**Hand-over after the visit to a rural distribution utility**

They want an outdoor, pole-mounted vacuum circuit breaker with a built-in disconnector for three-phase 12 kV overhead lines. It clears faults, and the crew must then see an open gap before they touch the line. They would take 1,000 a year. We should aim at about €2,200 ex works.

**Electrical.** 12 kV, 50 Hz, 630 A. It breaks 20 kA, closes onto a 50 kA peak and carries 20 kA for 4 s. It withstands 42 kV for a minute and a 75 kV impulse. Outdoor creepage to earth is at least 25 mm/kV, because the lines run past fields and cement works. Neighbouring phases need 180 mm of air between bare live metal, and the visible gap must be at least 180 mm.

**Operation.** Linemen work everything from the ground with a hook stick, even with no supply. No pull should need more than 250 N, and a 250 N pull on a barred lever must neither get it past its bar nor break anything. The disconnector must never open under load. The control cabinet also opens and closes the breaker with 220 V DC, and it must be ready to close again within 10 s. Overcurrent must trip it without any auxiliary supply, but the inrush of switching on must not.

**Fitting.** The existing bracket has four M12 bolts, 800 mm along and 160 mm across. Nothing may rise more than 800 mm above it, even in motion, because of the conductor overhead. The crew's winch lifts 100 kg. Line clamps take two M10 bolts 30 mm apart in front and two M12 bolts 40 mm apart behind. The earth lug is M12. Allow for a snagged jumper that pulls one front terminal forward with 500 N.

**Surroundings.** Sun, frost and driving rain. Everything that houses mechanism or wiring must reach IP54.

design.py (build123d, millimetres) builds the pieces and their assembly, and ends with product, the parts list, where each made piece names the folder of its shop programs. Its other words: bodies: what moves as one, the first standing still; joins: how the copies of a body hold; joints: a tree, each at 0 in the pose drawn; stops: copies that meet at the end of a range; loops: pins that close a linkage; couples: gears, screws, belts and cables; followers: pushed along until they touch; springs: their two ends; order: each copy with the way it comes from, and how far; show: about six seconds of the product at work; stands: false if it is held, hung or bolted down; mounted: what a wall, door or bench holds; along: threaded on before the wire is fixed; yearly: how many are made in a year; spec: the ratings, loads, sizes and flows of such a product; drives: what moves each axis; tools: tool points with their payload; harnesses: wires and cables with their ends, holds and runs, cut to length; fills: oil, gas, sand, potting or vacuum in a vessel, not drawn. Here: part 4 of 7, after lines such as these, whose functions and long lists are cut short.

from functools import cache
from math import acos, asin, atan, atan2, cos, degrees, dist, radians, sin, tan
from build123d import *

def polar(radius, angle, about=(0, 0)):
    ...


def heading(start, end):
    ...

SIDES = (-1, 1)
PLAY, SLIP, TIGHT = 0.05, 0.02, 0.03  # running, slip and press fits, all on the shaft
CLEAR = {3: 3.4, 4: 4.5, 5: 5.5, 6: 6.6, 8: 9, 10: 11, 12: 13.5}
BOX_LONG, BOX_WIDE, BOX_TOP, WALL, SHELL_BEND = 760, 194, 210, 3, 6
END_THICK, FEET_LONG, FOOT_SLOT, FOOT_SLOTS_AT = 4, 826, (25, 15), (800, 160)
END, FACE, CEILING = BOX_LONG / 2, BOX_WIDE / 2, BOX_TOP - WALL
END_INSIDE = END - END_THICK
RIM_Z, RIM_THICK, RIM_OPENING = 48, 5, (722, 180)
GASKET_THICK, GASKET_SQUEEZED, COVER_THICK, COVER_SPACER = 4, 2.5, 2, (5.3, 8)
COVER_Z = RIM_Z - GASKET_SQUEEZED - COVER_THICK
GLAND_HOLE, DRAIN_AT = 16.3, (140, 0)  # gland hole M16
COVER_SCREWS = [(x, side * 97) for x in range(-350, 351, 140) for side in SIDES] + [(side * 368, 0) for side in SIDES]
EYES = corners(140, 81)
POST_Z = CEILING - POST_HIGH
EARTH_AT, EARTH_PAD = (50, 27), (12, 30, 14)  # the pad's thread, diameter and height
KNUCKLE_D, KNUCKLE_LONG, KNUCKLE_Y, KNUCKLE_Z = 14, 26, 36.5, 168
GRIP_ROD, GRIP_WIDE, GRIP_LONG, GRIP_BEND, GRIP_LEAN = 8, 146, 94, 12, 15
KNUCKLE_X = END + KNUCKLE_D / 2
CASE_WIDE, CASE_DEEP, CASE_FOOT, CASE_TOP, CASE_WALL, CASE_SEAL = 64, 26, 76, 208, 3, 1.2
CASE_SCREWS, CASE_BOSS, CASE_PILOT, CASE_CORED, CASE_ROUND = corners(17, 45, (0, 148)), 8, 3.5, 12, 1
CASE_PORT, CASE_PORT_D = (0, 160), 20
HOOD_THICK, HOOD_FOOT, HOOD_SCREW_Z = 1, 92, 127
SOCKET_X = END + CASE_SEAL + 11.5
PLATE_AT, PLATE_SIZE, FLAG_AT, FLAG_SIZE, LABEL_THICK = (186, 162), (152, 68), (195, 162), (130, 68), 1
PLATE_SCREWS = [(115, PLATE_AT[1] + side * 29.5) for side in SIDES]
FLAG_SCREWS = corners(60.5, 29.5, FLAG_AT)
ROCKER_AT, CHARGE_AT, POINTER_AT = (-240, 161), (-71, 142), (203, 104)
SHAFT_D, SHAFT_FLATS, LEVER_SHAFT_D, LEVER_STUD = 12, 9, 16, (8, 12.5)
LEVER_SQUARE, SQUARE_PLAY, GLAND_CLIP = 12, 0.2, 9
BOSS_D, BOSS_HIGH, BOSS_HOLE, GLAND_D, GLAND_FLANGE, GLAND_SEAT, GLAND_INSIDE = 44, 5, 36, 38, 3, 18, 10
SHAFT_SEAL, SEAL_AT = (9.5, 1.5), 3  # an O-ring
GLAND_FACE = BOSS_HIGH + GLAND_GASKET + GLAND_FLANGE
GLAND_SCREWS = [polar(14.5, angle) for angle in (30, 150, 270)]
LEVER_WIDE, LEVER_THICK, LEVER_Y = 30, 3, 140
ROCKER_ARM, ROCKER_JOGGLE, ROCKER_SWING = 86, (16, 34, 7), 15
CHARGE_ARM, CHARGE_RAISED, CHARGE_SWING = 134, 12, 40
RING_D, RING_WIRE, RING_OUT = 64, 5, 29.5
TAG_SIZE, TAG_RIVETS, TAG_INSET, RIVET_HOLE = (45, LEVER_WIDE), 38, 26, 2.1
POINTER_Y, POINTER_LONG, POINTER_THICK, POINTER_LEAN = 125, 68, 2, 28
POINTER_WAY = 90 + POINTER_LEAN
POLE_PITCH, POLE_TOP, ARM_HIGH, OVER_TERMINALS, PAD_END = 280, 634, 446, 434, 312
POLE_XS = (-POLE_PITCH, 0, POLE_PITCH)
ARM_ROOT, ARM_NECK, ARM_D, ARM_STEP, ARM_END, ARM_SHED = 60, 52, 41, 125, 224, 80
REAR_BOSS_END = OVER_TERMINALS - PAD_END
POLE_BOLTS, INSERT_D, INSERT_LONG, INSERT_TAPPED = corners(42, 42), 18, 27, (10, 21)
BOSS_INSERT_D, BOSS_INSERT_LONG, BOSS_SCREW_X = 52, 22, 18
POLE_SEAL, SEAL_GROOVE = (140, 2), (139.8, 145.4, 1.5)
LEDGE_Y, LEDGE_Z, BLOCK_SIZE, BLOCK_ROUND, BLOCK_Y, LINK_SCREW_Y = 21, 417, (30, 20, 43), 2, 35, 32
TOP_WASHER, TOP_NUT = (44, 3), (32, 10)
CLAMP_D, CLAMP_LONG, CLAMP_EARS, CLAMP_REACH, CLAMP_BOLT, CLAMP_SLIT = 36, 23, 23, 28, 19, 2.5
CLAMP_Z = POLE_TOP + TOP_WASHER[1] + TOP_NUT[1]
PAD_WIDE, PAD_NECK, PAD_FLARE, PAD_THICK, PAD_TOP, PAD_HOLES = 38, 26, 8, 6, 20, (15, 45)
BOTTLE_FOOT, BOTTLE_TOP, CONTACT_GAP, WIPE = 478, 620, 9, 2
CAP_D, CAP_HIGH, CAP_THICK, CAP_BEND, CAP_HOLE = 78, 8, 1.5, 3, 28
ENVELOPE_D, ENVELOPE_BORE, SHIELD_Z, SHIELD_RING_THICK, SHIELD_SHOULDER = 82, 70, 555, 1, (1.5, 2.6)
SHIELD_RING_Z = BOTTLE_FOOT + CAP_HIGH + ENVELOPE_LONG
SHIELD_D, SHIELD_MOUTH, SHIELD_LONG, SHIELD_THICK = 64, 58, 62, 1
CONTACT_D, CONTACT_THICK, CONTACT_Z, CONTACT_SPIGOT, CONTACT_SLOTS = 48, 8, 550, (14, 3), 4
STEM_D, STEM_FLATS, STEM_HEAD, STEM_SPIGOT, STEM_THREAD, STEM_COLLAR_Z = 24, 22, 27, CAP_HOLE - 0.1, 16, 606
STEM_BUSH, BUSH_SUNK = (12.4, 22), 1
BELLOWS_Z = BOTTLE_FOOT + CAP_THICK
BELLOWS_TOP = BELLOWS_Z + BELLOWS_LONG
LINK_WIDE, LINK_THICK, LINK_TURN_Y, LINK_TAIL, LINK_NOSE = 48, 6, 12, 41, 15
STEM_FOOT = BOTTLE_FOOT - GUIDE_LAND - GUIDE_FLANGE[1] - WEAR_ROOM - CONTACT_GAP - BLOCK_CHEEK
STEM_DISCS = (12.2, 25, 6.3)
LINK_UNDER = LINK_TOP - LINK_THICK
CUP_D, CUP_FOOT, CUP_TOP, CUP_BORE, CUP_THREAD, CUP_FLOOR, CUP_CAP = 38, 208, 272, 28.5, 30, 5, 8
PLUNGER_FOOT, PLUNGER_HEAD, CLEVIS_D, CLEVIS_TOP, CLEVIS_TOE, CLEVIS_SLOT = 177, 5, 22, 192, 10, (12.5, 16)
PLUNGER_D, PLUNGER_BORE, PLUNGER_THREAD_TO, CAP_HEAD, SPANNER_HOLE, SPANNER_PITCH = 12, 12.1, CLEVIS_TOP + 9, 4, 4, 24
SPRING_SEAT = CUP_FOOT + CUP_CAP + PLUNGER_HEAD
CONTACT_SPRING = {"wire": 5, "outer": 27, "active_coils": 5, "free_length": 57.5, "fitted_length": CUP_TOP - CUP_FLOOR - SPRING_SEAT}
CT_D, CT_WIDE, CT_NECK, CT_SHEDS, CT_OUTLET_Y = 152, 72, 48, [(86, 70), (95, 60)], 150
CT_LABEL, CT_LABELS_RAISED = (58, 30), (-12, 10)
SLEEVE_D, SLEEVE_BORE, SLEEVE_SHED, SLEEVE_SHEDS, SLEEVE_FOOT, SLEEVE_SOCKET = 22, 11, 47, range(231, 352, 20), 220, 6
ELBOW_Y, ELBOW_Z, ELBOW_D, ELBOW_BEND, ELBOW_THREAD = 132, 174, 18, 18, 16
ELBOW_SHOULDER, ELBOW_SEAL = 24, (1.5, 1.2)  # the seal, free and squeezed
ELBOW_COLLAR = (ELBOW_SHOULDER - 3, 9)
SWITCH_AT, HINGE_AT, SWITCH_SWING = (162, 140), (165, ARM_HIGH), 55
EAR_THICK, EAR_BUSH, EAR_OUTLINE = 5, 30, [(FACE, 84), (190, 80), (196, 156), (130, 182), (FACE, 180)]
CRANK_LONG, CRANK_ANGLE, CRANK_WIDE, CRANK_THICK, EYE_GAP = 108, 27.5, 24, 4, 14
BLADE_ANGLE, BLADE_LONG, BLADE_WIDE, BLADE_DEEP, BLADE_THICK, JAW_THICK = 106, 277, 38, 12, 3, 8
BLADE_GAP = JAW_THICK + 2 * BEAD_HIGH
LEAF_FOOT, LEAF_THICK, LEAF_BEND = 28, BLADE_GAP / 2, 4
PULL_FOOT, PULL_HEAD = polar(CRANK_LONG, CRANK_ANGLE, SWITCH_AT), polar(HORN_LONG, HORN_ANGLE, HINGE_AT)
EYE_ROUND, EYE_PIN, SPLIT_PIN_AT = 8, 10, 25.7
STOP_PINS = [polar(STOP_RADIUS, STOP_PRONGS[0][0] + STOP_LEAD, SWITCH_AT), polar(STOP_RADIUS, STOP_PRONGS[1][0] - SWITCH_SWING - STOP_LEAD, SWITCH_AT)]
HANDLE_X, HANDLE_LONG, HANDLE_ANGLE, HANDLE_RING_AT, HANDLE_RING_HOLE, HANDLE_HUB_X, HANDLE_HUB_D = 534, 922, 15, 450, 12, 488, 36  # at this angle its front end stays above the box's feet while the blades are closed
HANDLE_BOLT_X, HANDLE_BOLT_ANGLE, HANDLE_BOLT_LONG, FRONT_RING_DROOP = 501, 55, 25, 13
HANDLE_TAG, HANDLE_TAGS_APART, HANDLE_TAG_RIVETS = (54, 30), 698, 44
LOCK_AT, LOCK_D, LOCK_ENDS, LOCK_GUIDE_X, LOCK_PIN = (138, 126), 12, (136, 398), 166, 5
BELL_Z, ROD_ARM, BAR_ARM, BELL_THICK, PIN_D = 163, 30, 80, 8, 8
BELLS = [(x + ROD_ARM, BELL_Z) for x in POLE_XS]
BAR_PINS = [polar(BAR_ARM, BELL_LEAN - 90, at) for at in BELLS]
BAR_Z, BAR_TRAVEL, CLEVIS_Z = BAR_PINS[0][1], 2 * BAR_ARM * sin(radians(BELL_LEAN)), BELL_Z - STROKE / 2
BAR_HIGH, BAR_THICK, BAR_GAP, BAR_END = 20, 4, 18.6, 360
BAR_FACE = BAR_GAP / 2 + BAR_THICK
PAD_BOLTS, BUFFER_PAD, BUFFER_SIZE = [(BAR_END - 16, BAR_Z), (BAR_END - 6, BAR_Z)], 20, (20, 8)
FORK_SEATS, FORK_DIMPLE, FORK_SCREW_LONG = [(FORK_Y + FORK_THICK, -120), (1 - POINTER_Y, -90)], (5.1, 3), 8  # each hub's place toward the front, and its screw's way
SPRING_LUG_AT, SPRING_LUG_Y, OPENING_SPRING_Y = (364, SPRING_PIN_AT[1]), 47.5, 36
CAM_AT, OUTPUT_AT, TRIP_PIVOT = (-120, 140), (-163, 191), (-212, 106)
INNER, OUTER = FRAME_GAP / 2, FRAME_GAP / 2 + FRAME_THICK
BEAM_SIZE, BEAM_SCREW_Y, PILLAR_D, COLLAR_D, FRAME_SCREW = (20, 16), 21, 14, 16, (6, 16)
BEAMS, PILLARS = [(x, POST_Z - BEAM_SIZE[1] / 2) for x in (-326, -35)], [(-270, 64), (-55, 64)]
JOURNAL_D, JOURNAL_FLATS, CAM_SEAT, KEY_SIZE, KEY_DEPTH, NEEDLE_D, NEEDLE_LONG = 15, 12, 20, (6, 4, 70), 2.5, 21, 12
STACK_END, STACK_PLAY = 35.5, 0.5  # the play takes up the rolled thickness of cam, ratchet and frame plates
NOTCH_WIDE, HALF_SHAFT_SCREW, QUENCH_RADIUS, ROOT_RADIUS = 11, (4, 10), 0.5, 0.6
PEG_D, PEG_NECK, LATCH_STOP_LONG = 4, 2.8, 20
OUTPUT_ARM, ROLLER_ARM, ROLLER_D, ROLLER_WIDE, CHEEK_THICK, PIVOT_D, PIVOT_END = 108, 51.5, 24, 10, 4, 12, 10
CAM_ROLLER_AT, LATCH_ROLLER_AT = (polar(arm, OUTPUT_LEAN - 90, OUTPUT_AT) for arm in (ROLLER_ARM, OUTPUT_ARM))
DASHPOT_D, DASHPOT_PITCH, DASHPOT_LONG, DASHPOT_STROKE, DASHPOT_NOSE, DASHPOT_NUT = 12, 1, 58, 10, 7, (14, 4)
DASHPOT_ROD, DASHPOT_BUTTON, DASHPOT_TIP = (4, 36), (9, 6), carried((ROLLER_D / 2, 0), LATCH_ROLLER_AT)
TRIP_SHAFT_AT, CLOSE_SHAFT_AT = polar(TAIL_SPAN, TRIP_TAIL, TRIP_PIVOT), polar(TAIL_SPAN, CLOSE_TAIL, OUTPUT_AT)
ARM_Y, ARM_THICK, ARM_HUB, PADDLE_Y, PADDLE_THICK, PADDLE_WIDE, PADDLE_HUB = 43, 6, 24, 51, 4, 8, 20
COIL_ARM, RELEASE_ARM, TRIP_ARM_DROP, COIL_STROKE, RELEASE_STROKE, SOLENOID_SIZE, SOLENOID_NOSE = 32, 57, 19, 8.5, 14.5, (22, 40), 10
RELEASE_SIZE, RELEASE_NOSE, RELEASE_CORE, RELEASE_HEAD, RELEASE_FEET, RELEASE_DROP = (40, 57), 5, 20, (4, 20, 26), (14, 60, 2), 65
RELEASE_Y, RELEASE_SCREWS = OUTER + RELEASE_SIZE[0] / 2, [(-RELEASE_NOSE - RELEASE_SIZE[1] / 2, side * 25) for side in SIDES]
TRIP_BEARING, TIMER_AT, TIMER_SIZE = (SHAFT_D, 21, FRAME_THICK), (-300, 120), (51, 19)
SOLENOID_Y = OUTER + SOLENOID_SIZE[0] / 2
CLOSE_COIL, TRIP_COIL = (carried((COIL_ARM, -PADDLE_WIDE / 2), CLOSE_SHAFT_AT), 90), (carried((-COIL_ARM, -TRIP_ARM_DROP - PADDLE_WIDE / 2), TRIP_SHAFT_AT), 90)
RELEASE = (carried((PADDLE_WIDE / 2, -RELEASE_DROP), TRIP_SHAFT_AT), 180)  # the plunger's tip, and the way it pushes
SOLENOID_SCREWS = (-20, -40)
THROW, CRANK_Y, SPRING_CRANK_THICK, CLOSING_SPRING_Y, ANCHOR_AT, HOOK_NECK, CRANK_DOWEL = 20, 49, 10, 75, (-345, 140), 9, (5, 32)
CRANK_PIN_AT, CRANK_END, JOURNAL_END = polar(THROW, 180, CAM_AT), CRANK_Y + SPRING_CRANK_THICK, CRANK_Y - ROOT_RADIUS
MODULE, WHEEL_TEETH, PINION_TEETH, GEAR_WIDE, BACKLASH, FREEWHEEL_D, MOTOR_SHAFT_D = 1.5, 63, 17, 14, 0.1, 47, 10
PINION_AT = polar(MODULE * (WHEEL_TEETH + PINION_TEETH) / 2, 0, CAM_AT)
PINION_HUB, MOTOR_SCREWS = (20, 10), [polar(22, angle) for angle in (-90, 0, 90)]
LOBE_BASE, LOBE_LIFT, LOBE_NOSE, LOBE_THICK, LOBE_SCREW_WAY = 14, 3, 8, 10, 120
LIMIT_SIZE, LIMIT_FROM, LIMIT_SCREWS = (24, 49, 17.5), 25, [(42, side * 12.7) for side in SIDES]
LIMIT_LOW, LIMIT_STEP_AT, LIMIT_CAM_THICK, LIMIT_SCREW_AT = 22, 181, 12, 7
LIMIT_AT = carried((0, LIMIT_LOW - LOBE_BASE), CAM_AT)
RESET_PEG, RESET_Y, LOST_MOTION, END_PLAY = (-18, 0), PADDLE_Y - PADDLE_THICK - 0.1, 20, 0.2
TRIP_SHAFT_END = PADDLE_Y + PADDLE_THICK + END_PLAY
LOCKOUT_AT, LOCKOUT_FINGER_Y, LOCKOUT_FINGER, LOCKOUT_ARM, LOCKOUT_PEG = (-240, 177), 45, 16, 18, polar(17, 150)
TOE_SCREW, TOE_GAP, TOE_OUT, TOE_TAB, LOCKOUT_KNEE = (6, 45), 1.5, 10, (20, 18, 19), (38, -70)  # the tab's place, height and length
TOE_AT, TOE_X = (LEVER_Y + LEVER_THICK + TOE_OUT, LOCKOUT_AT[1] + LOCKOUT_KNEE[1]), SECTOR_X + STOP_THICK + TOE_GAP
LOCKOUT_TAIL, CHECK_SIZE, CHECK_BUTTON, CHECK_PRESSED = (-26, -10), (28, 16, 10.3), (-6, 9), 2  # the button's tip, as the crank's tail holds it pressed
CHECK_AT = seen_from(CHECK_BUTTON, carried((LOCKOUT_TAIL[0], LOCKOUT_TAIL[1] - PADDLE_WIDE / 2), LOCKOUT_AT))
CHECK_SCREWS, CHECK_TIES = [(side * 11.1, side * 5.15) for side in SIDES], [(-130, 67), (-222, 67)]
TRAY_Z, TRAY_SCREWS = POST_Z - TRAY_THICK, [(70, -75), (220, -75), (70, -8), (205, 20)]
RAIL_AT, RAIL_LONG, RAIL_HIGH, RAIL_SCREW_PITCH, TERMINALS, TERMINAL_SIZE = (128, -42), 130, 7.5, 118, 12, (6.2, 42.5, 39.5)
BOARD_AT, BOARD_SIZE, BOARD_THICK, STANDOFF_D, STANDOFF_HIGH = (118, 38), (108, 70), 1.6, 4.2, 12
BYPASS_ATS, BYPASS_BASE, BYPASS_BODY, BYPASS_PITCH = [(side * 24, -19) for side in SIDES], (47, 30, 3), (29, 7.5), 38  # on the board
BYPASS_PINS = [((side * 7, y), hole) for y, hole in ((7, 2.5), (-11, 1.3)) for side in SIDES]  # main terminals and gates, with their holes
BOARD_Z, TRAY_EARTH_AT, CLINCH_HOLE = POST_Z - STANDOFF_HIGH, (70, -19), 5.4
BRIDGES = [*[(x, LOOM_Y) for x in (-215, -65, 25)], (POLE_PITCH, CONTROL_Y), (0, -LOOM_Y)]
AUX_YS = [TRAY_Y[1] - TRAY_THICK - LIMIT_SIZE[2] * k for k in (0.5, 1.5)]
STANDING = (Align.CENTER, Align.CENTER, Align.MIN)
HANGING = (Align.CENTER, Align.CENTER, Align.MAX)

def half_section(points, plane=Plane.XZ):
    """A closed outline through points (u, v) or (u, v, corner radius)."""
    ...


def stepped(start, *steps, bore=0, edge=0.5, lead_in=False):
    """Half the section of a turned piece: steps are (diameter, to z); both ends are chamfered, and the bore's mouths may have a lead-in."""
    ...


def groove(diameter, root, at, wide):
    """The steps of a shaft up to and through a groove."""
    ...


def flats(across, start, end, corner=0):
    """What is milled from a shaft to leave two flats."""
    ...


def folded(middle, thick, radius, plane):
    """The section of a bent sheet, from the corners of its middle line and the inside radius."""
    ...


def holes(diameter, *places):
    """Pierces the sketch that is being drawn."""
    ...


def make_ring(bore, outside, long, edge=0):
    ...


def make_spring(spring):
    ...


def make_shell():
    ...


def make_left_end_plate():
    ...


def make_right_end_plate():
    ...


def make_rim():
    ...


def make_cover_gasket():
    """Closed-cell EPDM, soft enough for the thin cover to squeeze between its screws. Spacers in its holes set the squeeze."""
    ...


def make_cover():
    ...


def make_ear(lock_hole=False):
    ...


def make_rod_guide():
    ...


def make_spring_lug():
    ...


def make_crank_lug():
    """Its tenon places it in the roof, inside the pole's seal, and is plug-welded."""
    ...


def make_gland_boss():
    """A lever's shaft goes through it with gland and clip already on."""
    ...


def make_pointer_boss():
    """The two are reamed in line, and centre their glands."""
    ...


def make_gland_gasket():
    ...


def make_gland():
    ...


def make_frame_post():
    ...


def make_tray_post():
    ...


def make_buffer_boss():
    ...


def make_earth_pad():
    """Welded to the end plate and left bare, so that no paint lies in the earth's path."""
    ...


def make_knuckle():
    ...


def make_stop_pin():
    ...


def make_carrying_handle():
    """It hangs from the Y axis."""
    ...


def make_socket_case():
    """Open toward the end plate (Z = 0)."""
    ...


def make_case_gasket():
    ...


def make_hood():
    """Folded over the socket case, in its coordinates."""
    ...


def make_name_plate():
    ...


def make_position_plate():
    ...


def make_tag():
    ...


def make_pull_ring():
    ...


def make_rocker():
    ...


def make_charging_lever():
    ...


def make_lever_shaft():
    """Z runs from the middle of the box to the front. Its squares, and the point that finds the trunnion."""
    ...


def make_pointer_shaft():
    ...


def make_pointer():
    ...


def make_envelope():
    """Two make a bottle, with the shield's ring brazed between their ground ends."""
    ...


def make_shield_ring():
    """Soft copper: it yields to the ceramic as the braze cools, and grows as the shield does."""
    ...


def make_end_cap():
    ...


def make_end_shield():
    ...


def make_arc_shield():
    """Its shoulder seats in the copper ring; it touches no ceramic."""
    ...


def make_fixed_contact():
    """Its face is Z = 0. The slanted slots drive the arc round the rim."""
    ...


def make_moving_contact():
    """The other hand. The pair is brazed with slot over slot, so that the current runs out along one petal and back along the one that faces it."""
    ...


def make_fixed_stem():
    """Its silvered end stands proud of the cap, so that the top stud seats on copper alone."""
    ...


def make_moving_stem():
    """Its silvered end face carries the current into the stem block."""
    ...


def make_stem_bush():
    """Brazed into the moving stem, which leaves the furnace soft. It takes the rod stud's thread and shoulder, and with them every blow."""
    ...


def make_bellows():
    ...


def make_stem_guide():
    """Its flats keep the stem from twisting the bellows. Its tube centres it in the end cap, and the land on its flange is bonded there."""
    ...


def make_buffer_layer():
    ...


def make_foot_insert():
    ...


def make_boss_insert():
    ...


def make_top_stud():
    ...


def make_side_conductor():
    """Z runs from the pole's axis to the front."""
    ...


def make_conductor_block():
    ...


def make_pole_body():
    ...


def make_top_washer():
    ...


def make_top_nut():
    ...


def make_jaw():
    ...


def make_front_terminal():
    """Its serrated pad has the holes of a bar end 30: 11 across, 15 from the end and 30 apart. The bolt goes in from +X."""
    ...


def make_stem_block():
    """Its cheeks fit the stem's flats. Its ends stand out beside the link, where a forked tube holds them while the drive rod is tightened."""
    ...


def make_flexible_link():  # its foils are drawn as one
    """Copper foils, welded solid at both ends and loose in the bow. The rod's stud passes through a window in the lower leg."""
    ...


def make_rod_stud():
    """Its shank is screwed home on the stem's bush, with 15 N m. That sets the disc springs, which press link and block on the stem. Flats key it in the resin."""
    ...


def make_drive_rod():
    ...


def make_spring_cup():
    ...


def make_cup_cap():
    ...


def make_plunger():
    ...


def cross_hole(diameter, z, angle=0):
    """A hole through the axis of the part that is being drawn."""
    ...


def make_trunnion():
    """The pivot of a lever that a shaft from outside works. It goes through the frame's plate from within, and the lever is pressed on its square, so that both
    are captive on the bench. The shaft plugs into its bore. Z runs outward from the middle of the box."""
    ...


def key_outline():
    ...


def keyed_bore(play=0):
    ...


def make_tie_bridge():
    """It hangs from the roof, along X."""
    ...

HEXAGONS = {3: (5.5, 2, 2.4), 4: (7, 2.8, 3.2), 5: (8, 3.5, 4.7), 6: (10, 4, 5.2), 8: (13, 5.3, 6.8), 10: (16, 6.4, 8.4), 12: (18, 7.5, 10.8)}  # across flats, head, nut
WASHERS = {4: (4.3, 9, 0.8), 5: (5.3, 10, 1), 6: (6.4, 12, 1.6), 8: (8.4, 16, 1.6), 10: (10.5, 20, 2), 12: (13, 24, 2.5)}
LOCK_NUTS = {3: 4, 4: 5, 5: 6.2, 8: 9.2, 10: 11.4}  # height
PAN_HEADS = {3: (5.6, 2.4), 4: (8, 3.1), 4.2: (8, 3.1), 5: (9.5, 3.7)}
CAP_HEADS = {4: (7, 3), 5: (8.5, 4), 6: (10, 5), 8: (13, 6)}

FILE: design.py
CONICAL_WASHER, POLE_WASHER, EARTH_SPRING, SPLIT_WASHER = (8.4, 18, 2), (10.5, 23, 2.5), (13, 29, 3), (8.1, 14.8, 2)  # pressed flat
TOOTHED_WASHERS = {4: (4.3, 8, 0.5), 5: (5.3, 10, 0.6)}
SAFETY_WASHERS = {6: (6.4, 10, 0.7), 8: (8.4, 13, 0.8)}
LARGE_WASHERS = {4: (4.3, 12, 1), 5: (5.3, 15, 1.2), 8: (8.4, 24, 2)}
GLAND_NUT, GETTER = (ELBOW_THREAD, 19, 4), (44, 54, 0.4)
SET_SCREW = (5, 6)
CLIPS = {6: (12, 0.7), 8: (16, 1), 9: (18.5, 1.1)}

@cache
def make_nut(thread, across=None, high=None):
    across, high = across or HEXAGONS[thread][0], high or HEXAGONS[thread][2]
    flat, corner, bevel = across / 2 - 0.05, 0.6 * across, 0.06 * across
    with BuildPart() as nut:
        with BuildSketch():
            RegularPolygon(across / 2, 6, major_radius=False)
        extrude(amount=high)
        revolve(half_section([(thread / 2, 0), (flat, 0), (corner, bevel), (corner, high - bevel), (flat, high), (thread / 2, high)]), Axis.Z, mode=Mode.INTERSECT)
    return nut.part


@cache
def make_lock_nut(thread):
    (across, _, high), top = HEXAGONS[thread], LOCK_NUTS[thread]
    with BuildPart() as nut:
        add(make_nut(thread))
        revolve(half_section([(thread / 2, high), (0.47 * across, high), (0.4 * across, top), (thread / 2, top)]), Axis.Z)
    return nut.part


def make_dome_nut():
    with BuildPart() as nut:
        add(make_nut(8, high=6.4))
        revolve(half_section([(4, 6.4), (6.15, 6.4), (6.15, 16, 6), (0, 16), (0, 9.6), (4, 9.6)]), Axis.Z)
    return nut.part


@cache
def make_bolt(thread, long):
    with BuildPart() as bolt:
        add(make_nut(0, *HEXAGONS[thread][:2]))
        revolve(stepped(-long, (thread, 1)), Axis.Z)
    return bolt.part


def key_socket(across, top, deep):
    with BuildPart() as socket:
        with BuildSketch(Plane.XY.offset(top)):
            RegularPolygon(across / 2, 6, major_radius=False)
        extrude(amount=-deep)
    return socket.part


@cache
def make_cap_screw(thread, long):
    head, key = CAP_HEADS[thread]
    with BuildPart() as screw:
        revolve(stepped(-long, (thread, 0), (head, thread)), Axis.Z)
        add(key_socket(key, thread, 0.55 * thread), mode=Mode.SUBTRACT)
    return screw.part


@cache
def make_pan_screw(thread, long):
    head, high = PAN_HEADS[thread]
    with BuildPart() as screw:
        revolve(half_section([(0, -long), (thread / 2, -long), (thread / 2, 0), (head / 2, 0), (head / 2, high, 0.55 * high), (0, high)]), Axis.Z)
        with Locations(Pos(0, 0, high), Pos(0, 0, high) * Rot(0, 0, 90)):
            Box(head / 2, thread / 5, high / 2, align=HANGING, mode=Mode.SUBTRACT)
    return screw.part


@cache
def make_set_screw(long=SET_SCREW[1], size=SET_SCREW[0]):
    with BuildPart() as screw:
        revolve(stepped(-long, (size, 0)), Axis.Z)
        add(key_socket(size / 2, 0, 2.3), mode=Mode.SUBTRACT)
    return screw.part


def make_washer(thread):
    return make_ring(*WASHERS[thread])


def make_split_washer():
    with BuildPart() as washer:
        add(make_ring(*SPLIT_WASHER))
        Box(SPLIT_WASHER[1], 0.8, 4 * SPLIT_WASHER[2], rotation=(20, 0, 0), align=(Align.MIN, Align.CENTER, Align.CENTER), mode=Mode.SUBTRACT)
    return washer.part


@cache
def make_clip(root):
    outside, thick = CLIPS[root]
    with BuildPart() as clip:
        add(make_ring(root, outside, thick))
        Box(outside, 0.85 * root, thick, align=(Align.MIN, Align.CENTER, Align.MIN), mode=Mode.SUBTRACT)
    return clip.part


def make_dowel(diameter, long):
    return make_ring(0, diameter, long, 0.4)


def make_coiled_pin(diameter, long):
    return make_ring(diameter / 2, diameter, long, 0.4)


@cache
def make_clinch_nut():
    with BuildPart() as nut:
        revolve(stepped(-0.9, (CLINCH_HOLE, 0), (7.9, 2), bore=4, edge=0), Axis.Z)
    return nut.part


@cache
def make_peg(long, diameter=PEG_D, neck=PEG_NECK, wide=1.6):
    """A grooved pin with a neck for a spring's loop, at Z = 0."""
    end = wide + 0.9
    with BuildPart() as peg:
        revolve(stepped(end - long, *groove(diameter, neck, 0, wide), (diameter, end), edge=0.3), Axis.Z)
    return peg.part


@cache
def make_o_ring(bore, cord):
    with BuildPart() as ring:
        Torus((bore + cord) / 2, cord / 2)
    return ring.part


@cache
def make_rivet():
    grip = LEVER_THICK + LABEL_THICK
    with BuildPart() as rivet:
        revolve(half_section([(0, -grip - 1.2), (1.75, -grip - 1.2, 1.1), (1.75, -grip), (1, -grip), (1, 0), (1.75, 0), (1.75, 1.2, 1.1), (0, 1.2)]), Axis.Z)
    return rivet.part


def make_eye_pin():
    with BuildPart() as pin:
        revolve(stepped(-4, (18, 0), (EYE_PIN, 32), edge=1), Axis.Z)
        cross_hole(3.2, SPLIT_PIN_AT)
    return pin.part


def make_split_pin():
    """Its legs are spread round the eye pin."""
    with BuildPart() as pin:
        with BuildSketch(Plane.YZ):
            for side in SIDES:
                add(folded([(side * 0.5, 6), (side * 0.5, -6.4), (side * 8, -8)], 1.1, 0.6, Plane.XY))
            with Locations((0, 8)):
                Circle(2.9)
                Circle(1.8, mode=Mode.SUBTRACT)
        extrude(amount=1.1, both=True)
    return pin.part


def make_key():
    with BuildPart() as key:
        extrude(key_outline(), KEY_SIZE[1])
        chamfer(key.faces().filter_by(Plane.YZ).edges(), QUENCH_RADIUS)
    return key.part


def make_freewheel():
    with BuildPart() as clutch:
        revolve(stepped(0, (FREEWHEEL_D, GEAR_WIDE)), Axis.Z)
        extrude(keyed_bore(), GEAR_WIDE, mode=Mode.SUBTRACT)
    return clutch.part


def make_track_roller():
    with BuildPart() as roller:
        revolve(stepped(-ROLLER_WIDE / 2, (12, 0.2 - ROLLER_WIDE / 2), (ROLLER_D, ROLLER_WIDE / 2 - 0.2), (12, ROLLER_WIDE / 2), bore=PIN_D, edge=0), Axis.Z)
    return roller.part


def make_rubber_buffer():
    with BuildPart() as buffer:
        revolve(stepped(-6, (6, 0), BUFFER_SIZE), Axis.Z)
    return buffer.part


def make_dashpot():
    """Z runs back from the face of its button, which is pressed home."""
    with BuildPart() as body:
        revolve(stepped(DASHPOT_NOSE, (DASHPOT_D, DASHPOT_NOSE + DASHPOT_LONG)), Axis.Z)
        Cylinder((DASHPOT_ROD[0] + PLAY) / 2, DASHPOT_ROD[1] + 1, align=STANDING, mode=Mode.SUBTRACT)
        add(flats(DASHPOT_D - 2, DASHPOT_LONG, DASHPOT_NOSE + DASHPOT_LONG), mode=Mode.SUBTRACT)
    return body.part


def make_dashpot_rod():
    with BuildPart() as rod:
        revolve(stepped(0, DASHPOT_BUTTON, DASHPOT_ROD), Axis.Z)
    return rod.part


def make_lifting_eye():
    with BuildPart() as eye:
        Cone(9, 6, 6, align=STANDING)
        with Locations(front((0, 18), 0)):
            Torus(12.5, 3.2)
    return eye.part


def make_elbow():
    """The wall's face is Y = 0; the spigot for the sleeve points up."""
    out, top = ELBOW_Y - FACE, SLEEVE_FOOT - ELBOW_Z
    with BuildPart() as elbow:
        with BuildLine(Plane.YZ) as path:
            FilletPolyline((-ELBOW_SEAL[1], 0), (-out, 0), (-out, top), radius=ELBOW_BEND)
        with BuildSketch(Plane.XZ.offset(ELBOW_SEAL[1])):
            Circle(ELBOW_D / 2 - 0.5)
            holes(SLEEVE_BORE, (0, 0))
        sweep(path=path.line)
        revolve(front((0, 0), 0) * stepped(-10, (ELBOW_THREAD, ELBOW_SEAL[1]), (ELBOW_SHOULDER, 4), ELBOW_COLLAR, bore=SLEEVE_BORE), Axis.Y)
        with Locations((0, -out, top - 22)):
            add(make_nut(SLEEVE_BORE, ELBOW_D, 22))
        with Locations((0, -out, top)):
            add(make_ring(SLEEVE_BORE, 14, SLEEVE_SOCKET - 1))
    return elbow.part


def make_drain_plug():
    """It lets the sealed box breathe and its condensate run off. Its head lies under Z = 0."""
    with BuildPart() as plug:
        with Locations((0, 0, -5)):
            add(make_nut(0, GLAND_NUT[1], 5))
        revolve(stepped(-1, (ELBOW_THREAD, 9), bore=9), Axis.Z)
        cross_hole(3, -2)
    return plug.part


def make_control_socket():
    """Its flange lies under Z = 0."""
    with BuildPart() as socket:
        revolve(stepped(-22, (21, -3), (22, 0), (ELBOW_THREAD, 10)), Axis.Z)
    return socket.part


def make_socket_cap():
    with BuildPart() as cap:
        revolve(stepped(-29, (24.5, -19), edge=1), Axis.Z)
        with Locations((0, 0, -19)):
            Hole(21 / 2, 3)
    return cap.part


def make_grommet():
    with BuildPart() as grommet:
        revolve(stepped(-END_THICK - 2.5, (CASE_PORT_D + 2.4, -END_THICK), (CASE_PORT_D, 0), (CASE_PORT_D + 2.4, 2.5), bore=13, edge=1), Axis.Z)
    return grommet.part


def make_motor_case():
    """Its flange is Z = 0, and the shaft points to +Z."""
    with BuildPart() as case:
        with BuildSketch():
            with Locations((3, -3)):
                RectangleRounded(54, 62, 8)
        extrude(amount=-40)
        with Locations(Pos(30, -14, -24) * Rot(0, 90, 0)):
            add(make_ring(0, 44, 86, 2))
        Cylinder(15.9 / 2, 3, align=STANDING)
        Hole(MOTOR_SHAFT_D / 2, 20)
        with Locations(*MOTOR_SCREWS):
            Hole(5 / 2, 10)
    return case.part


def make_motor_shaft():
    with BuildPart() as shaft:
        revolve(stepped(-19.9, (MOTOR_SHAFT_D - SLIP, 30)), Axis.Z)
        with Locations((0, -4, 8)):
            Box(MOTOR_SHAFT_D, 2, 22, align=(Align.CENTER, Align.MAX, Align.MIN), mode=Mode.SUBTRACT)
    return shaft.part


@cache
def make_solenoid():
    """It pushes along X; at rest the plunger's tip is the origin. It is screwed on by its -Z side."""
    side, long = SOLENOID_SIZE
    with BuildPart() as frame:
        with Locations((-SOLENOID_NOSE - long / 2, 0, 0)):
            Box(long, side, side)
            Box(long - 5, side, side - 8, mode=Mode.SUBTRACT)
            Cylinder(side / 2 - 1, long - 5, rotation=(0, 90, 0))
        revolve(Rot(0, 90, 0) * stepped(-SOLENOID_NOSE - long, (9.1, -SOLENOID_NOSE - 8), (4.1, 0), edge=0), Axis.X, mode=Mode.SUBTRACT)
        with Locations(*[(x, 0, -side / 2) for x in SOLENOID_SCREWS]):
            Hole(4 / 2, 4)
    return frame.part


@cache
def make_solenoid_plunger(stroke):
    with BuildPart() as plunger:
        revolve(Rot(0, 90, 0) * stepped(-SOLENOID_NOSE - SOLENOID_SIZE[1] - stroke - 2, (9, -SOLENOID_NOSE - 8 - stroke), (4, 0), edge=1.2), Axis.X)
    return plunger.part


@cache
def make_release():
    """It pushes along X; at rest the face of the plunger's head is the origin. Its feet lie on the -Z side."""
    side, long = RELEASE_SIZE
    with BuildPart() as frame:
        with Locations((-RELEASE_NOSE - long / 2, 0, 0)):
            Box(long, side, side)
            Box(long - 6, side, side - 6, mode=Mode.SUBTRACT)
            Cylinder(side / 2 - 1, long - 6, rotation=(0, 90, 0))
            with Locations((0, 0, -side / 2)):
                Box(*RELEASE_FEET, align=STANDING)
        revolve(Rot(0, 90, 0) * stepped(-RELEASE_NOSE - long, (RELEASE_CORE + 0.1, -RELEASE_NOSE - 12), (6.1, 0), edge=0), Axis.X, mode=Mode.SUBTRACT)
        with Locations(*RELEASE_SCREWS):
            Hole(CLEAR[4] / 2)
    return frame.part


@cache
def make_release_plunger():
    with BuildPart() as plunger:
        core = (RELEASE_CORE, -RELEASE_NOSE - 12 - RELEASE_STROKE)
        revolve(Rot(0, 90, 0) * stepped(-RELEASE_NOSE - RELEASE_SIZE[1] - RELEASE_STROKE - 2, core, (6, -1)), Axis.X)
        with BuildSketch():
            RectangleRounded(*RELEASE_HEAD[:2], 1.9, align=(Align.MAX, Align.CENTER))
        extrude(amount=RELEASE_HEAD[2] / 2, both=True)
    return plunger.part


def make_closing_relay():
    side, thick = TIMER_SIZE
    with BuildPart() as relay:
        with BuildSketch():
            RectangleRounded(side, side, 3)
            holes(CLEAR[4], (0, 0))
        extrude(amount=thick)
    return relay.part


@cache
def make_bypass_module():
    """Its insulated base lies on the tray at Z = 0, and its pins are soldered into the board."""
    with BuildPart() as module:
        with BuildSketch():
            RectangleRounded(*BYPASS_BASE[:2], 6)
            holes(4.3, *[(side * BYPASS_PITCH / 2, 0) for side in SIDES])
        extrude(amount=BYPASS_BASE[2])
        Box(BYPASS_BODY[0], BYPASS_BASE[1], BYPASS_BODY[1], align=STANDING)
        for at, hole in BYPASS_PINS:
            with Locations(at):
                Cylinder(hole / 2 - 0.15, TRAY_Z - BOARD_Z + BOARD_THICK + 1, align=STANDING)
    return module.part


@cache
def make_limit_switch():
    """Its cam turns about the origin; the plunger lies along X."""
    with BuildPart() as switch:
        with BuildSketch():
            with Locations((LIMIT_FROM, 0)):
                RectangleRounded(*LIMIT_SIZE[:2], 2, align=(Align.MIN, Align.CENTER))
            holes(4.2, *LIMIT_SCREWS)
        extrude(amount=LIMIT_SIZE[2] / 2, both=True)
        with Locations((LIMIT_FROM, 0, 0)):
            Box(18, 8.1, 3.6, mode=Mode.SUBTRACT)
    return switch.part


@cache
def make_switch_plunger():
    with BuildPart() as plunger:
        with BuildSketch():
            with Locations((LOBE_BASE + 4, 0)):
                Circle(4)
                Rectangle(12, 8, align=(Align.MIN, Align.CENTER))
        extrude(amount=3.5 / 2, both=True)
    return plunger.part


def make_latch_switch():
    with BuildPart() as switch:
        with BuildSketch():
            RectangleRounded(*CHECK_SIZE[:2], 2)
            holes(3.2, *CHECK_SCREWS)
        extrude(amount=CHECK_SIZE[2] / 2, both=True)
        with Locations(CHECK_BUTTON):
            Box(3.1, 8, 4.1, align=(Align.CENTER, Align.MAX, Align.CENTER), mode=Mode.SUBTRACT)
    return switch.part


def make_latch_switch_button():
    with BuildPart() as button:
        with BuildSketch():
            with Locations(CHECK_BUTTON):
                RectangleRounded(3, 7, 1, align=(Align.CENTER, Align.MAX))
        extrude(amount=2, both=True)
    return button.part


def make_terminal_rail():
    """A DIN rail 35 x 7.5; its back is Z = 0."""
    half = [(12.5, 1), (12.5, RAIL_HIGH), (17.5, RAIL_HIGH), (17.5, RAIL_HIGH - 1), (13.5, RAIL_HIGH - 1), (13.5, 0)]
    with BuildPart() as rail:
        extrude(half_section(half + [(-y, z) for y, z in half[::-1]], Plane.YZ), RAIL_LONG / 2, both=True)
        with GridLocations(RAIL_SCREW_PITCH, 0, 2, 1):
            Hole(CLEAR[4] / 2)
    return rail.part


def rail_block(thick, high):
    """A block with a DIN foot, standing on the rail's lips at Z = 0."""
    side = TERMINAL_SIZE[1] / 2
    half = [(17.6, 0), (17.6, -1.1), (16.9, -1.1), (17.6, -3.5), (side, -3.5), (side, high - 12), (side - 8, high)]
    with BuildPart() as block:
        extrude(half_section(half + [(-y, z) for y, z in half[::-1]], Plane.YZ), thick / 2, both=True)
    return block.part


def make_terminal_block():
    with BuildPart() as block:
        add(rail_block(TERMINAL_SIZE[0], TERMINAL_SIZE[2]))
        with Locations(*[(0, side * 8, TERMINAL_SIZE[2]) for side in SIDES]):
            Hole(2.2, 6)
    return block.part


def make_end_stop():
    return rail_block(9.5, 28)


# ======== Places


def front(at, y, turn=0):
    """At (x, z), with the piece's Z to the front; turned anticlockwise as seen from there."""
    return Pos(at[0], y, at[1]) * Rot(90, 0, 0) * Rot(0, 0, turn)


def back(at, y, turn=0):
    return front(at, y, turn) * Rot(0, 180, 0)


def right(at, x, turn=0):
    """At (y, z), with the piece's Z to the right; turned anticlockwise as seen from there."""
    return Pos(x, *at) * Plane.YZ.location * Rot(0, 0, turn)


def left(at, x, turn=0):
    return right(at, x, turn) * Rot(180, 0, 0)


def down(x, y, z):
    return Pos(x, y, z) * Rot(180, 0, 0)


def radial(z, angle, radius):
    """On a hub, with the piece's Z pointing away from its axis."""
    return Pos(0, 0, z) * Rot(0, 0, angle) * Rot(0, 90, 0) * Pos(0, 0, radius)


def spring_ends(spring, start, end, y):
    """The two loops of a tension spring round its pegs."""
    over, way = (spring["fitted_length"] - dist(start, end)) / 2, heading(start, end)
    return [(x, y, z) for x, z in (polar(-over, way, start), polar(over, way, end))]


def stretched(spring, start, end, y):
    first, last = map(Vector, spring_ends(spring, start, end, y))
    return Plane(first, x_dir=Vector(0, 1, 0).cross(last - first), z_dir=last - first).location


POLES = [Pos(x, 0, 0) for x in POLE_XS]
OUTER_POLES = POLES[::2]
RATING_LABELS = [pole * front((0, ARM_HIGH), -ARM_STEP - (CT_WIDE - CT_LABEL[0]) / 2, raised - degrees(CT_LABEL[1] / CT_D)) for pole, raised in zip(OUTER_POLES, CT_LABELS_RAISED)]
GLANDS = [front(at, -FACE) for at in (ROCKER_AT, CHARGE_AT, POINTER_AT)] + [back(at, FACE) for at in (POINTER_AT, LOCKOUT_AT)]
ROCKER, CHARGER = front(ROCKER_AT, -LEVER_Y), front(CHARGE_AT, -LEVER_Y, CHARGE_RAISED)
LEVER_SHAFTS = (front(ROCKER_AT, 0), front(CHARGE_AT, 0, CHARGE_RAISED), back(LOCKOUT_AT, 0))
LEVER_SEATS = (ROCKER, CHARGER, back(LOCKOUT_AT, LEVER_Y))
LEVER_ENDS = [ROCKER * Rot(0, 0, way) * Pos(ROCKER_ARM, 0, ROCKER_JOGGLE[2]) for way in (180, 0)] + [CHARGER * Pos(CHARGE_ARM, 0, 0)]
CASE = right((0, 0), END + CASE_SEAL)
HOOD_SEATS = [CASE * place((HOOD_SCREW_Z, CASE_DEEP / 2), side * CASE_WIDE / 2) for place, side in zip((left, right), SIDES)]
SHAFT_TURN = HANDLE_BOLT_ANGLE + 90
BLADE = right(HINGE_AT, 0, BLADE_ANGLE)
BLADE_BACK = BLADE_GAP / 2 + BLADE_THICK
LEVER_BACK, CRANK_BACK = BLADE_BACK + BLADE_THICK, EYE_GAP / 2 + CRANK_THICK
PULL_ROD = Pos(0, *PULL_FOOT) * Rot(heading(PULL_FOOT, PULL_HEAD) - 90, 0, 0) * Rot(0, 0, 90)
EYE_PINS = [right(PULL_FOOT, -CRANK_BACK, 90), right(PULL_HEAD, -LEVER_BACK, 90)]
HANDLE_RINGS = [(polar(-HANDLE_RING_AT, HANDLE_ANGLE, SWITCH_AT), 180 + FRONT_RING_DROOP), (polar(HANDLE_RING_AT, HANDLE_ANGLE, SWITCH_AT), -90)]
HANDLE_TAGS = [right(SWITCH_AT, HANDLE_X, HANDLE_ANGLE) * Pos(side * HANDLE_TAGS_APART / 2, 0) for side in SIDES]
CLAMP_SEATS = [left((-CLAMP_BOLT, CLAMP_Z + CLAMP_LONG / 2), -CLAMP_EARS / 2), right((-ARM_END - CLAMP_LONG / 2, ARM_HIGH - CLAMP_BOLT), CLAMP_EARS / 2)]
HINGE_SEATS = [back((side * BOSS_SCREW_X, ARM_HIGH), REAR_BOSS_END + PAD_THICK + LEAF_THICK) for side in SIDES]
LINK_SEAT = down(0, -LINK_SCREW_Y, LEDGE_Z - LINK_THICK)
LINK_PINS = [front(at, BAR_FACE) for at in (*BELLS, *BAR_PINS, LATCH_ROLLER_AT)]
CLEVIS_PINS = [front((x, CLEVIS_Z), CLEVIS_D / 2) for x in POLE_XS]
DASHPOT = right((0, DASHPOT_TIP[1]), DASHPOT_TIP[0])
FRAME_SEATS = [place(at, y) for place, y in ((front, -OUTER), (back, OUTER)) for at in BEAMS + PILLARS]
BEAM_SEATS = [down(x, side * BEAM_SCREW_Y, POST_Z - BEAM_SIZE[1]) for x, _ in BEAMS for side in SIDES]
HOUSINGS = [front(CAM_AT, -OUTER), back(CAM_AT, OUTER)]
FORK_HUBS = [front(POINTER_AT, -z, way) for z, way in FORK_SEATS]
SWITCH_CAMS, LIMIT_CAM = [front(POINTER_AT, y + LOBE_THICK / 2, 90 + 2 * POINTER_LEAN) for y in AUX_YS], front(CAM_AT, -CRANK_Y)
CAM_SCREWS = [LIMIT_CAM * radial(LIMIT_SCREW_AT, 90, (SHAFT_FLATS - PLAY) / 2), *[cam * radial(LOBE_THICK / 2, LOBE_SCREW_WAY, (SHAFT_D - PLAY) / 2) for cam in SWITCH_CAMS]]
SWITCHES = [front(LIMIT_AT, -OUTER - LIMIT_SIZE[2] / 2, 90), *[front(POINTER_AT, y, 90) for y in AUX_YS]]
TOE_SEATS = (left(TOE_AT, LOCKOUT_AT[0] + TOE_TAB[0], 30), right(TOE_AT, LOCKOUT_AT[0] + TOE_TAB[0] + LEVER_THICK, 30))
LATCH_SWITCH = front(CHECK_AT, OUTER + CHECK_SIZE[2] / 2)
COILS = [front(tip, -SOLENOID_Y, way) for tip, way in (CLOSE_COIL, TRIP_COIL)]
RELEASES = [front(RELEASE[0], -RELEASE_Y, RELEASE[1]), front(RELEASE[0], RELEASE_Y, RELEASE[1]) * Rot(180, 0, 0)]
PADDLE_SEATS = [front(CLOSE_SHAFT_AT, -PADDLE_Y - ARM_THICK), front(TRIP_SHAFT_AT, -TRIP_SHAFT_END), back(TRIP_SHAFT_AT, TRIP_SHAFT_END),
                back(CLOSE_SHAFT_AT, LOCKOUT_FINGER_Y + ARM_THICK)]
PINION, SPRING_CRANK = front(PINION_AT, STACK_END), front(CAM_AT, CRANK_END)
UPWARD = Rot(0, 0, 90)  # a clip's mouth: it is pushed on from below


def each_pole(piece, *places, poles=POLES):
    return [pole * place * piece for pole in poles for place in places or [Pos()]]


def each(piece, places, offset=Pos()):
    return [place * offset * piece for place in places]


if __name__ == "__main__":
    assembly = Compound(children=[
        # Box
        Pos() * make_shell(),  # Shell-1
        Pos(-END, 0, 0) * Rot(0, 0, 180) * make_left_end_plate(),  # Left end plate-1
        Pos(END, 0, 0) * make_right_end_plate(),  # Right end plate-1
        Pos(0, 0, RIM_Z) * make_rim(),  # Rim-1
        Pos(0, 0, RIM_Z - (GASKET_SQUEEZED + GASKET_THICK) / 2) * make_cover_gasket(),  # Cover gasket-1
        Pos(0, 0, COVER_Z) * make_cover(),  # Cover-1
        Pos(*DRAIN_AT, COVER_Z) * make_drain_plug(),  # Drain plug-1
        Pos(*DRAIN_AT, COVER_Z + COVER_THICK) * make_nut(*GLAND_NUT),  # Drain nut-1
        *[Pos(*at, RIM_Z - GASKET_SQUEEZED) * make_ring(*COVER_SPACER, GASKET_SQUEEZED) for at in COVER_SCREWS],  # Cover spacer
        *[down(*at, COVER_Z) * make_ring(*TOOTHED_WASHERS[5]) for at in COVER_SCREWS],  # Cover washer
        *[down(*at, COVER_Z - TOOTHED_WASHERS[5][2]) * make_bolt(5, 12) for at in COVER_SCREWS],  # Cover screw
        right((0, 0), -END) * make_ear(),  # Left ear-1
        right((0, 0), END - EAR_THICK) * make_ear(lock_hole=True),  # Right ear-1
        *[place(at, x) * make_stop_pin() for place, x in ((right, -END), (left, END)) for at in STOP_PINS],  # Stop pin
        right(LOCK_AT, LOCK_GUIDE_X) * make_rod_guide(),  # Rod guide-1
        *each(make_crank_lug(), [front(at, y) for at in BELLS for y in (-BAR_GAP / 2, BAR_FACE)]),  # Crank lug
        *each(make_spring_lug(), [front(SPRING_LUG_AT, side * SPRING_LUG_Y + EAR_THICK / 2, 180) for side in SIDES]),  # Spring lug
        *[Pos(x, side * BEAM_SCREW_Y, POST_Z) * make_frame_post() for x, _ in BEAMS for side in SIDES],  # Frame post
        *[Pos(*at, POST_Z) * make_tray_post() for at in TRAY_SCREWS],  # Tray post
        *each(make_tie_bridge(), [Pos(*at, CEILING) for at in BRIDGES]),  # Tie bridge
        left((0, BAR_Z), END_INSIDE) * make_buffer_boss(),  # Buffer boss-1
        *each(make_lifting_eye(), [Pos(*at, BOX_TOP) for at in EYES]),  # Lifting eye
        *[place((x, KNUCKLE_Z), y) * make_knuckle() for x in (-KNUCKLE_X, KNUCKLE_X) for place, y in ((front, -KNUCKLE_Y), (back, KNUCKLE_Y))],  # Knuckle
        Pos(-KNUCKLE_X, 0, KNUCKLE_Z) * make_carrying_handle(),  # Carrying handle-1
        Pos(KNUCKLE_X, 0, KNUCKLE_Z) * Rot(0, -GRIP_LEAN, 0) * make_carrying_handle(),  # Carrying handle-2
        left(EARTH_AT, -END) * make_earth_pad(),  # Earth pad-1
        left(EARTH_AT, -END - EARTH_PAD[2] - 2 * WASHERS[12][2] - EARTH_SPRING[2]) * make_bolt(12, 25),  # Earth bolt-1
        *[left(EARTH_AT, -END - EARTH_PAD[2] - k * WASHERS[12][2]) * make_washer(12) for k in range(2)],  # Earth washer
        left(EARTH_AT, -END - EARTH_PAD[2] - 2 * WASHERS[12][2]) * make_ring(*EARTH_SPRING),  # Earth spring washer-1
        CASE * Pos(0, 0, -CASE_SEAL) * make_case_gasket(),  # Case gasket-1
        CASE * make_socket_case(),  # Socket case-1
        *[left(at, END_INSIDE) * make_pan_screw(4.2, 16) for at in CASE_SCREWS],  # Case screw
        CASE * make_hood(),  # Hood-1
        *each(make_pan_screw(3, 10), HOOD_SEATS, Pos(0, 0, HOOD_THICK)),  # Hood screw
        *each(make_lock_nut(3), HOOD_SEATS, down(0, 0, -CASE_WALL - 0.14)),  # Hood nut

        Pos(SOCKET_X, 0, CASE_FOOT) * make_control_socket(),  # Control socket-1
        Pos(SOCKET_X, 0, CASE_FOOT + CASE_WALL + 0.2) * Rot(0, 0, 30) * make_nut(*GLAND_NUT),  # Socket nut-1
        Pos(SOCKET_X, 0, CASE_FOOT) * make_socket_cap(),  # Socket cap-1
        right(CASE_PORT, END) * make_grommet(),  # Grommet-1
        front(PLATE_AT, -FACE) * make_name_plate(),  # Name plate-1
        front(FLAG_AT, -FACE - LABEL_THICK) * make_position_plate(),  # Position plate-1
        *[front(at, -FACE - plies * LABEL_THICK) * make_pan_screw(3, 6) for plies, places in ((1, PLATE_SCREWS), (2, FLAG_SCREWS)) for at in places],  # Plate screw
        # Glands, levers and pointer
        *each(make_gland_boss(), GLANDS[:2] + GLANDS[4:]),  # Gland boss
        *each(make_pointer_boss(), GLANDS[2:4]),  # Pointer boss
        *each(make_gland(), GLANDS),  # Gland
        *each(make_gland_gasket(), GLANDS, Pos(0, 0, BOSS_HIGH)),  # Gland gasket
        *[gland * Pos(*at, GLAND_FACE) * make_pan_screw(4, 10) for gland in GLANDS for at in GLAND_SCREWS],  # Gland screw
        *each(make_o_ring(*SHAFT_SEAL), GLANDS, Pos(0, 0, SEAL_AT)),  # Shaft seal
        *each(make_clip(GLAND_CLIP), GLANDS, Pos(0, 0, -GLAND_INSIDE - END_PLAY - CLIPS[GLAND_CLIP][1]) * UPWARD),  # Shaft clip
        *each(make_lever_shaft(), LEVER_SHAFTS),  # Lever shaft
        *each(make_trunnion(), LEVER_SHAFTS),  # Trunnion
        ROCKER * make_rocker(),  # Rocker-1
        CHARGER * make_charging_lever(),  # Charging lever-1
        *each(make_pull_ring(), LEVER_ENDS, Pos(RING_OUT, 0, LEVER_THICK / 2)),  # Pull ring
        *each(make_tag(), LEVER_ENDS, Pos(-TAG_INSET, 0, LEVER_THICK)),  # Tag
        *[end * Pos(side * TAG_RIVETS / 2 - TAG_INSET, 0, LEVER_THICK + LABEL_THICK) * make_rivet() for end in LEVER_ENDS for side in SIDES],  # Tag rivet
        *each(make_washer(8), LEVER_SEATS, Pos(0, 0, LEVER_THICK)),  # Lever washer
        *each(make_split_washer(), LEVER_SEATS, Pos(0, 0, LEVER_THICK + WASHERS[8][2])),  # Lever lock washer
        *each(make_dome_nut(), LEVER_SEATS, Pos(0, 0, LEVER_THICK + WASHERS[8][2] + SPLIT_WASHER[2])),  # Dome nut
        front(POINTER_AT, 0, POINTER_WAY) * make_pointer_shaft(),  # Pointer shaft-1
        front(POINTER_AT, -POINTER_Y, POINTER_WAY) * make_pointer(),  # Pointer-1
        front(POINTER_AT, -POINTER_Y - POINTER_THICK) * make_ring(*LARGE_WASHERS[5]),  # Pointer washer-1
        front(POINTER_AT, -POINTER_Y - POINTER_THICK - LARGE_WASHERS[5][2]) * make_pan_screw(5, 10),  # Pointer screw-1
        # Interrupters
        *each_pole(make_envelope(), Pos(0, 0, BOTTLE_FOOT + CAP_HIGH), down(0, 0, BOTTLE_TOP - CAP_HIGH)),  # Envelope
        *each_pole(make_shield_ring(), Pos(0, 0, SHIELD_RING_Z)),  # Shield ring
        *each_pole(make_end_cap(), Pos(0, 0, BOTTLE_FOOT), down(0, 0, BOTTLE_TOP)),  # End cap
        *each_pole(make_arc_shield(), Pos(0, 0, SHIELD_Z)),  # Arc shield
        *each_pole(make_end_shield(), down(0, 0, BELLOWS_TOP + SHIELD_THICK), down(0, 0, STEM_COLLAR_Z)),  # End shield
        *each_pole(make_moving_contact(), down(0, 0, CONTACT_Z)),  # Moving contact
        *each_pole(make_fixed_contact(), Pos(0, 0, CONTACT_Z + CONTACT_GAP)),  # Fixed contact
        *each_pole(make_ring(*GETTER), down(0, 0, BOTTLE_TOP - CAP_THICK)),  # Getter
        *each_pole(make_fixed_stem()),  # Fixed stem
        *each_pole(make_moving_stem()),  # Moving stem
        *each_pole(make_stem_bush(), Pos(0, 0, STEM_FOOT + BUSH_SUNK)),  # Stem bush
        *each_pole(make_bellows(), Pos(0, 0, BELLOWS_Z)),  # Bellows
        *each_pole(make_stem_guide(), Pos(0, 0, BOTTLE_FOOT)),  # Stem guide
        *each_pole(make_buffer_layer()),  # Buffer layer
        # Poles
        *each_pole(make_pole_body()),  # Pole body
        *each_pole(make_foot_insert(), *[Pos(*at, BOX_TOP) for at in POLE_BOLTS]),  # Foot insert
        *each_pole(make_boss_insert(), front((0, ARM_HIGH), REAR_BOSS_END)),  # Boss insert
        *each_pole(make_top_stud()),  # Top stud
        *each_pole(make_conductor_block()),  # Conductor block
        *each_pole(make_side_conductor(), front((0, ARM_HIGH), 0)),  # Side conductor
        *each_pole(make_o_ring(*POLE_SEAL), Pos(0, 0, BOX_TOP + SEAL_GROOVE[2] / 2)),  # Pole seal
        *each_pole(make_ring(*POLE_WASHER), *[down(*at, CEILING) for at in POLE_BOLTS]),  # Pole washer
        *each_pole(make_bolt(10, 20), *[down(*at, CEILING - POLE_WASHER[2]) for at in POLE_BOLTS]),  # Pole bolt
        *each_pole(make_top_washer(), Pos(0, 0, POLE_TOP)),  # Top washer
        *each_pole(make_top_nut(), Pos(0, 0, POLE_TOP + TOP_WASHER[1])),  # Top nut
        *each_pole(make_jaw(), Pos(0, 0, CLAMP_Z)),  # Jaw
        *each_pole(make_front_terminal(), front((0, ARM_HIGH), -ARM_END)),  # Front terminal
        *each_pole(make_washer(8), *CLAMP_SEATS),  # Clamp washer
        *each_pole(make_split_washer(), *[seat * Pos(0, 0, WASHERS[8][2]) for seat in CLAMP_SEATS]),  # Clamp lock washer
        *each_pole(make_bolt(8, 25), *[seat * Pos(0, 0, WASHERS[8][2] + SPLIT_WASHER[2]) for seat in CLAMP_SEATS]),  # Clamp bolt
        *each_pole(make_stem_block(), Pos(0, 0, STEM_FOOT)),  # Stem block
        *each_pole(make_flexible_link()),  # Flexible link
        *each_pole(make_ring(*CONICAL_WASHER), LINK_SEAT),  # Link washer
        *each_pole(make_cap_screw(8, 16), LINK_SEAT * Pos(0, 0, CONICAL_WASHER[2])),  # Link screw
        *each_pole(make_rod_stud()),  # Rod stud
        *each_pole(make_ring(*STEM_DISCS), down(0, 0, LINK_UNDER)),  # Stem discs
        *each_pole(make_drive_rod()),  # Drive rod
        *each_pole(make_spring_cup()),  # Spring cup
        *each_pole(make_spring(CONTACT_SPRING), Pos(0, 0, SPRING_SEAT)),  # Contact spring
        *each_pole(make_plunger()),  # Plunger
        *each_pole(make_cup_cap(), Pos(0, 0, CUP_FOOT)),  # Cup cap
        *each_pole(make_nut(PLUNGER_D, high=6), Pos(0, 0, CLEVIS_TOP)),  # Plunger nut
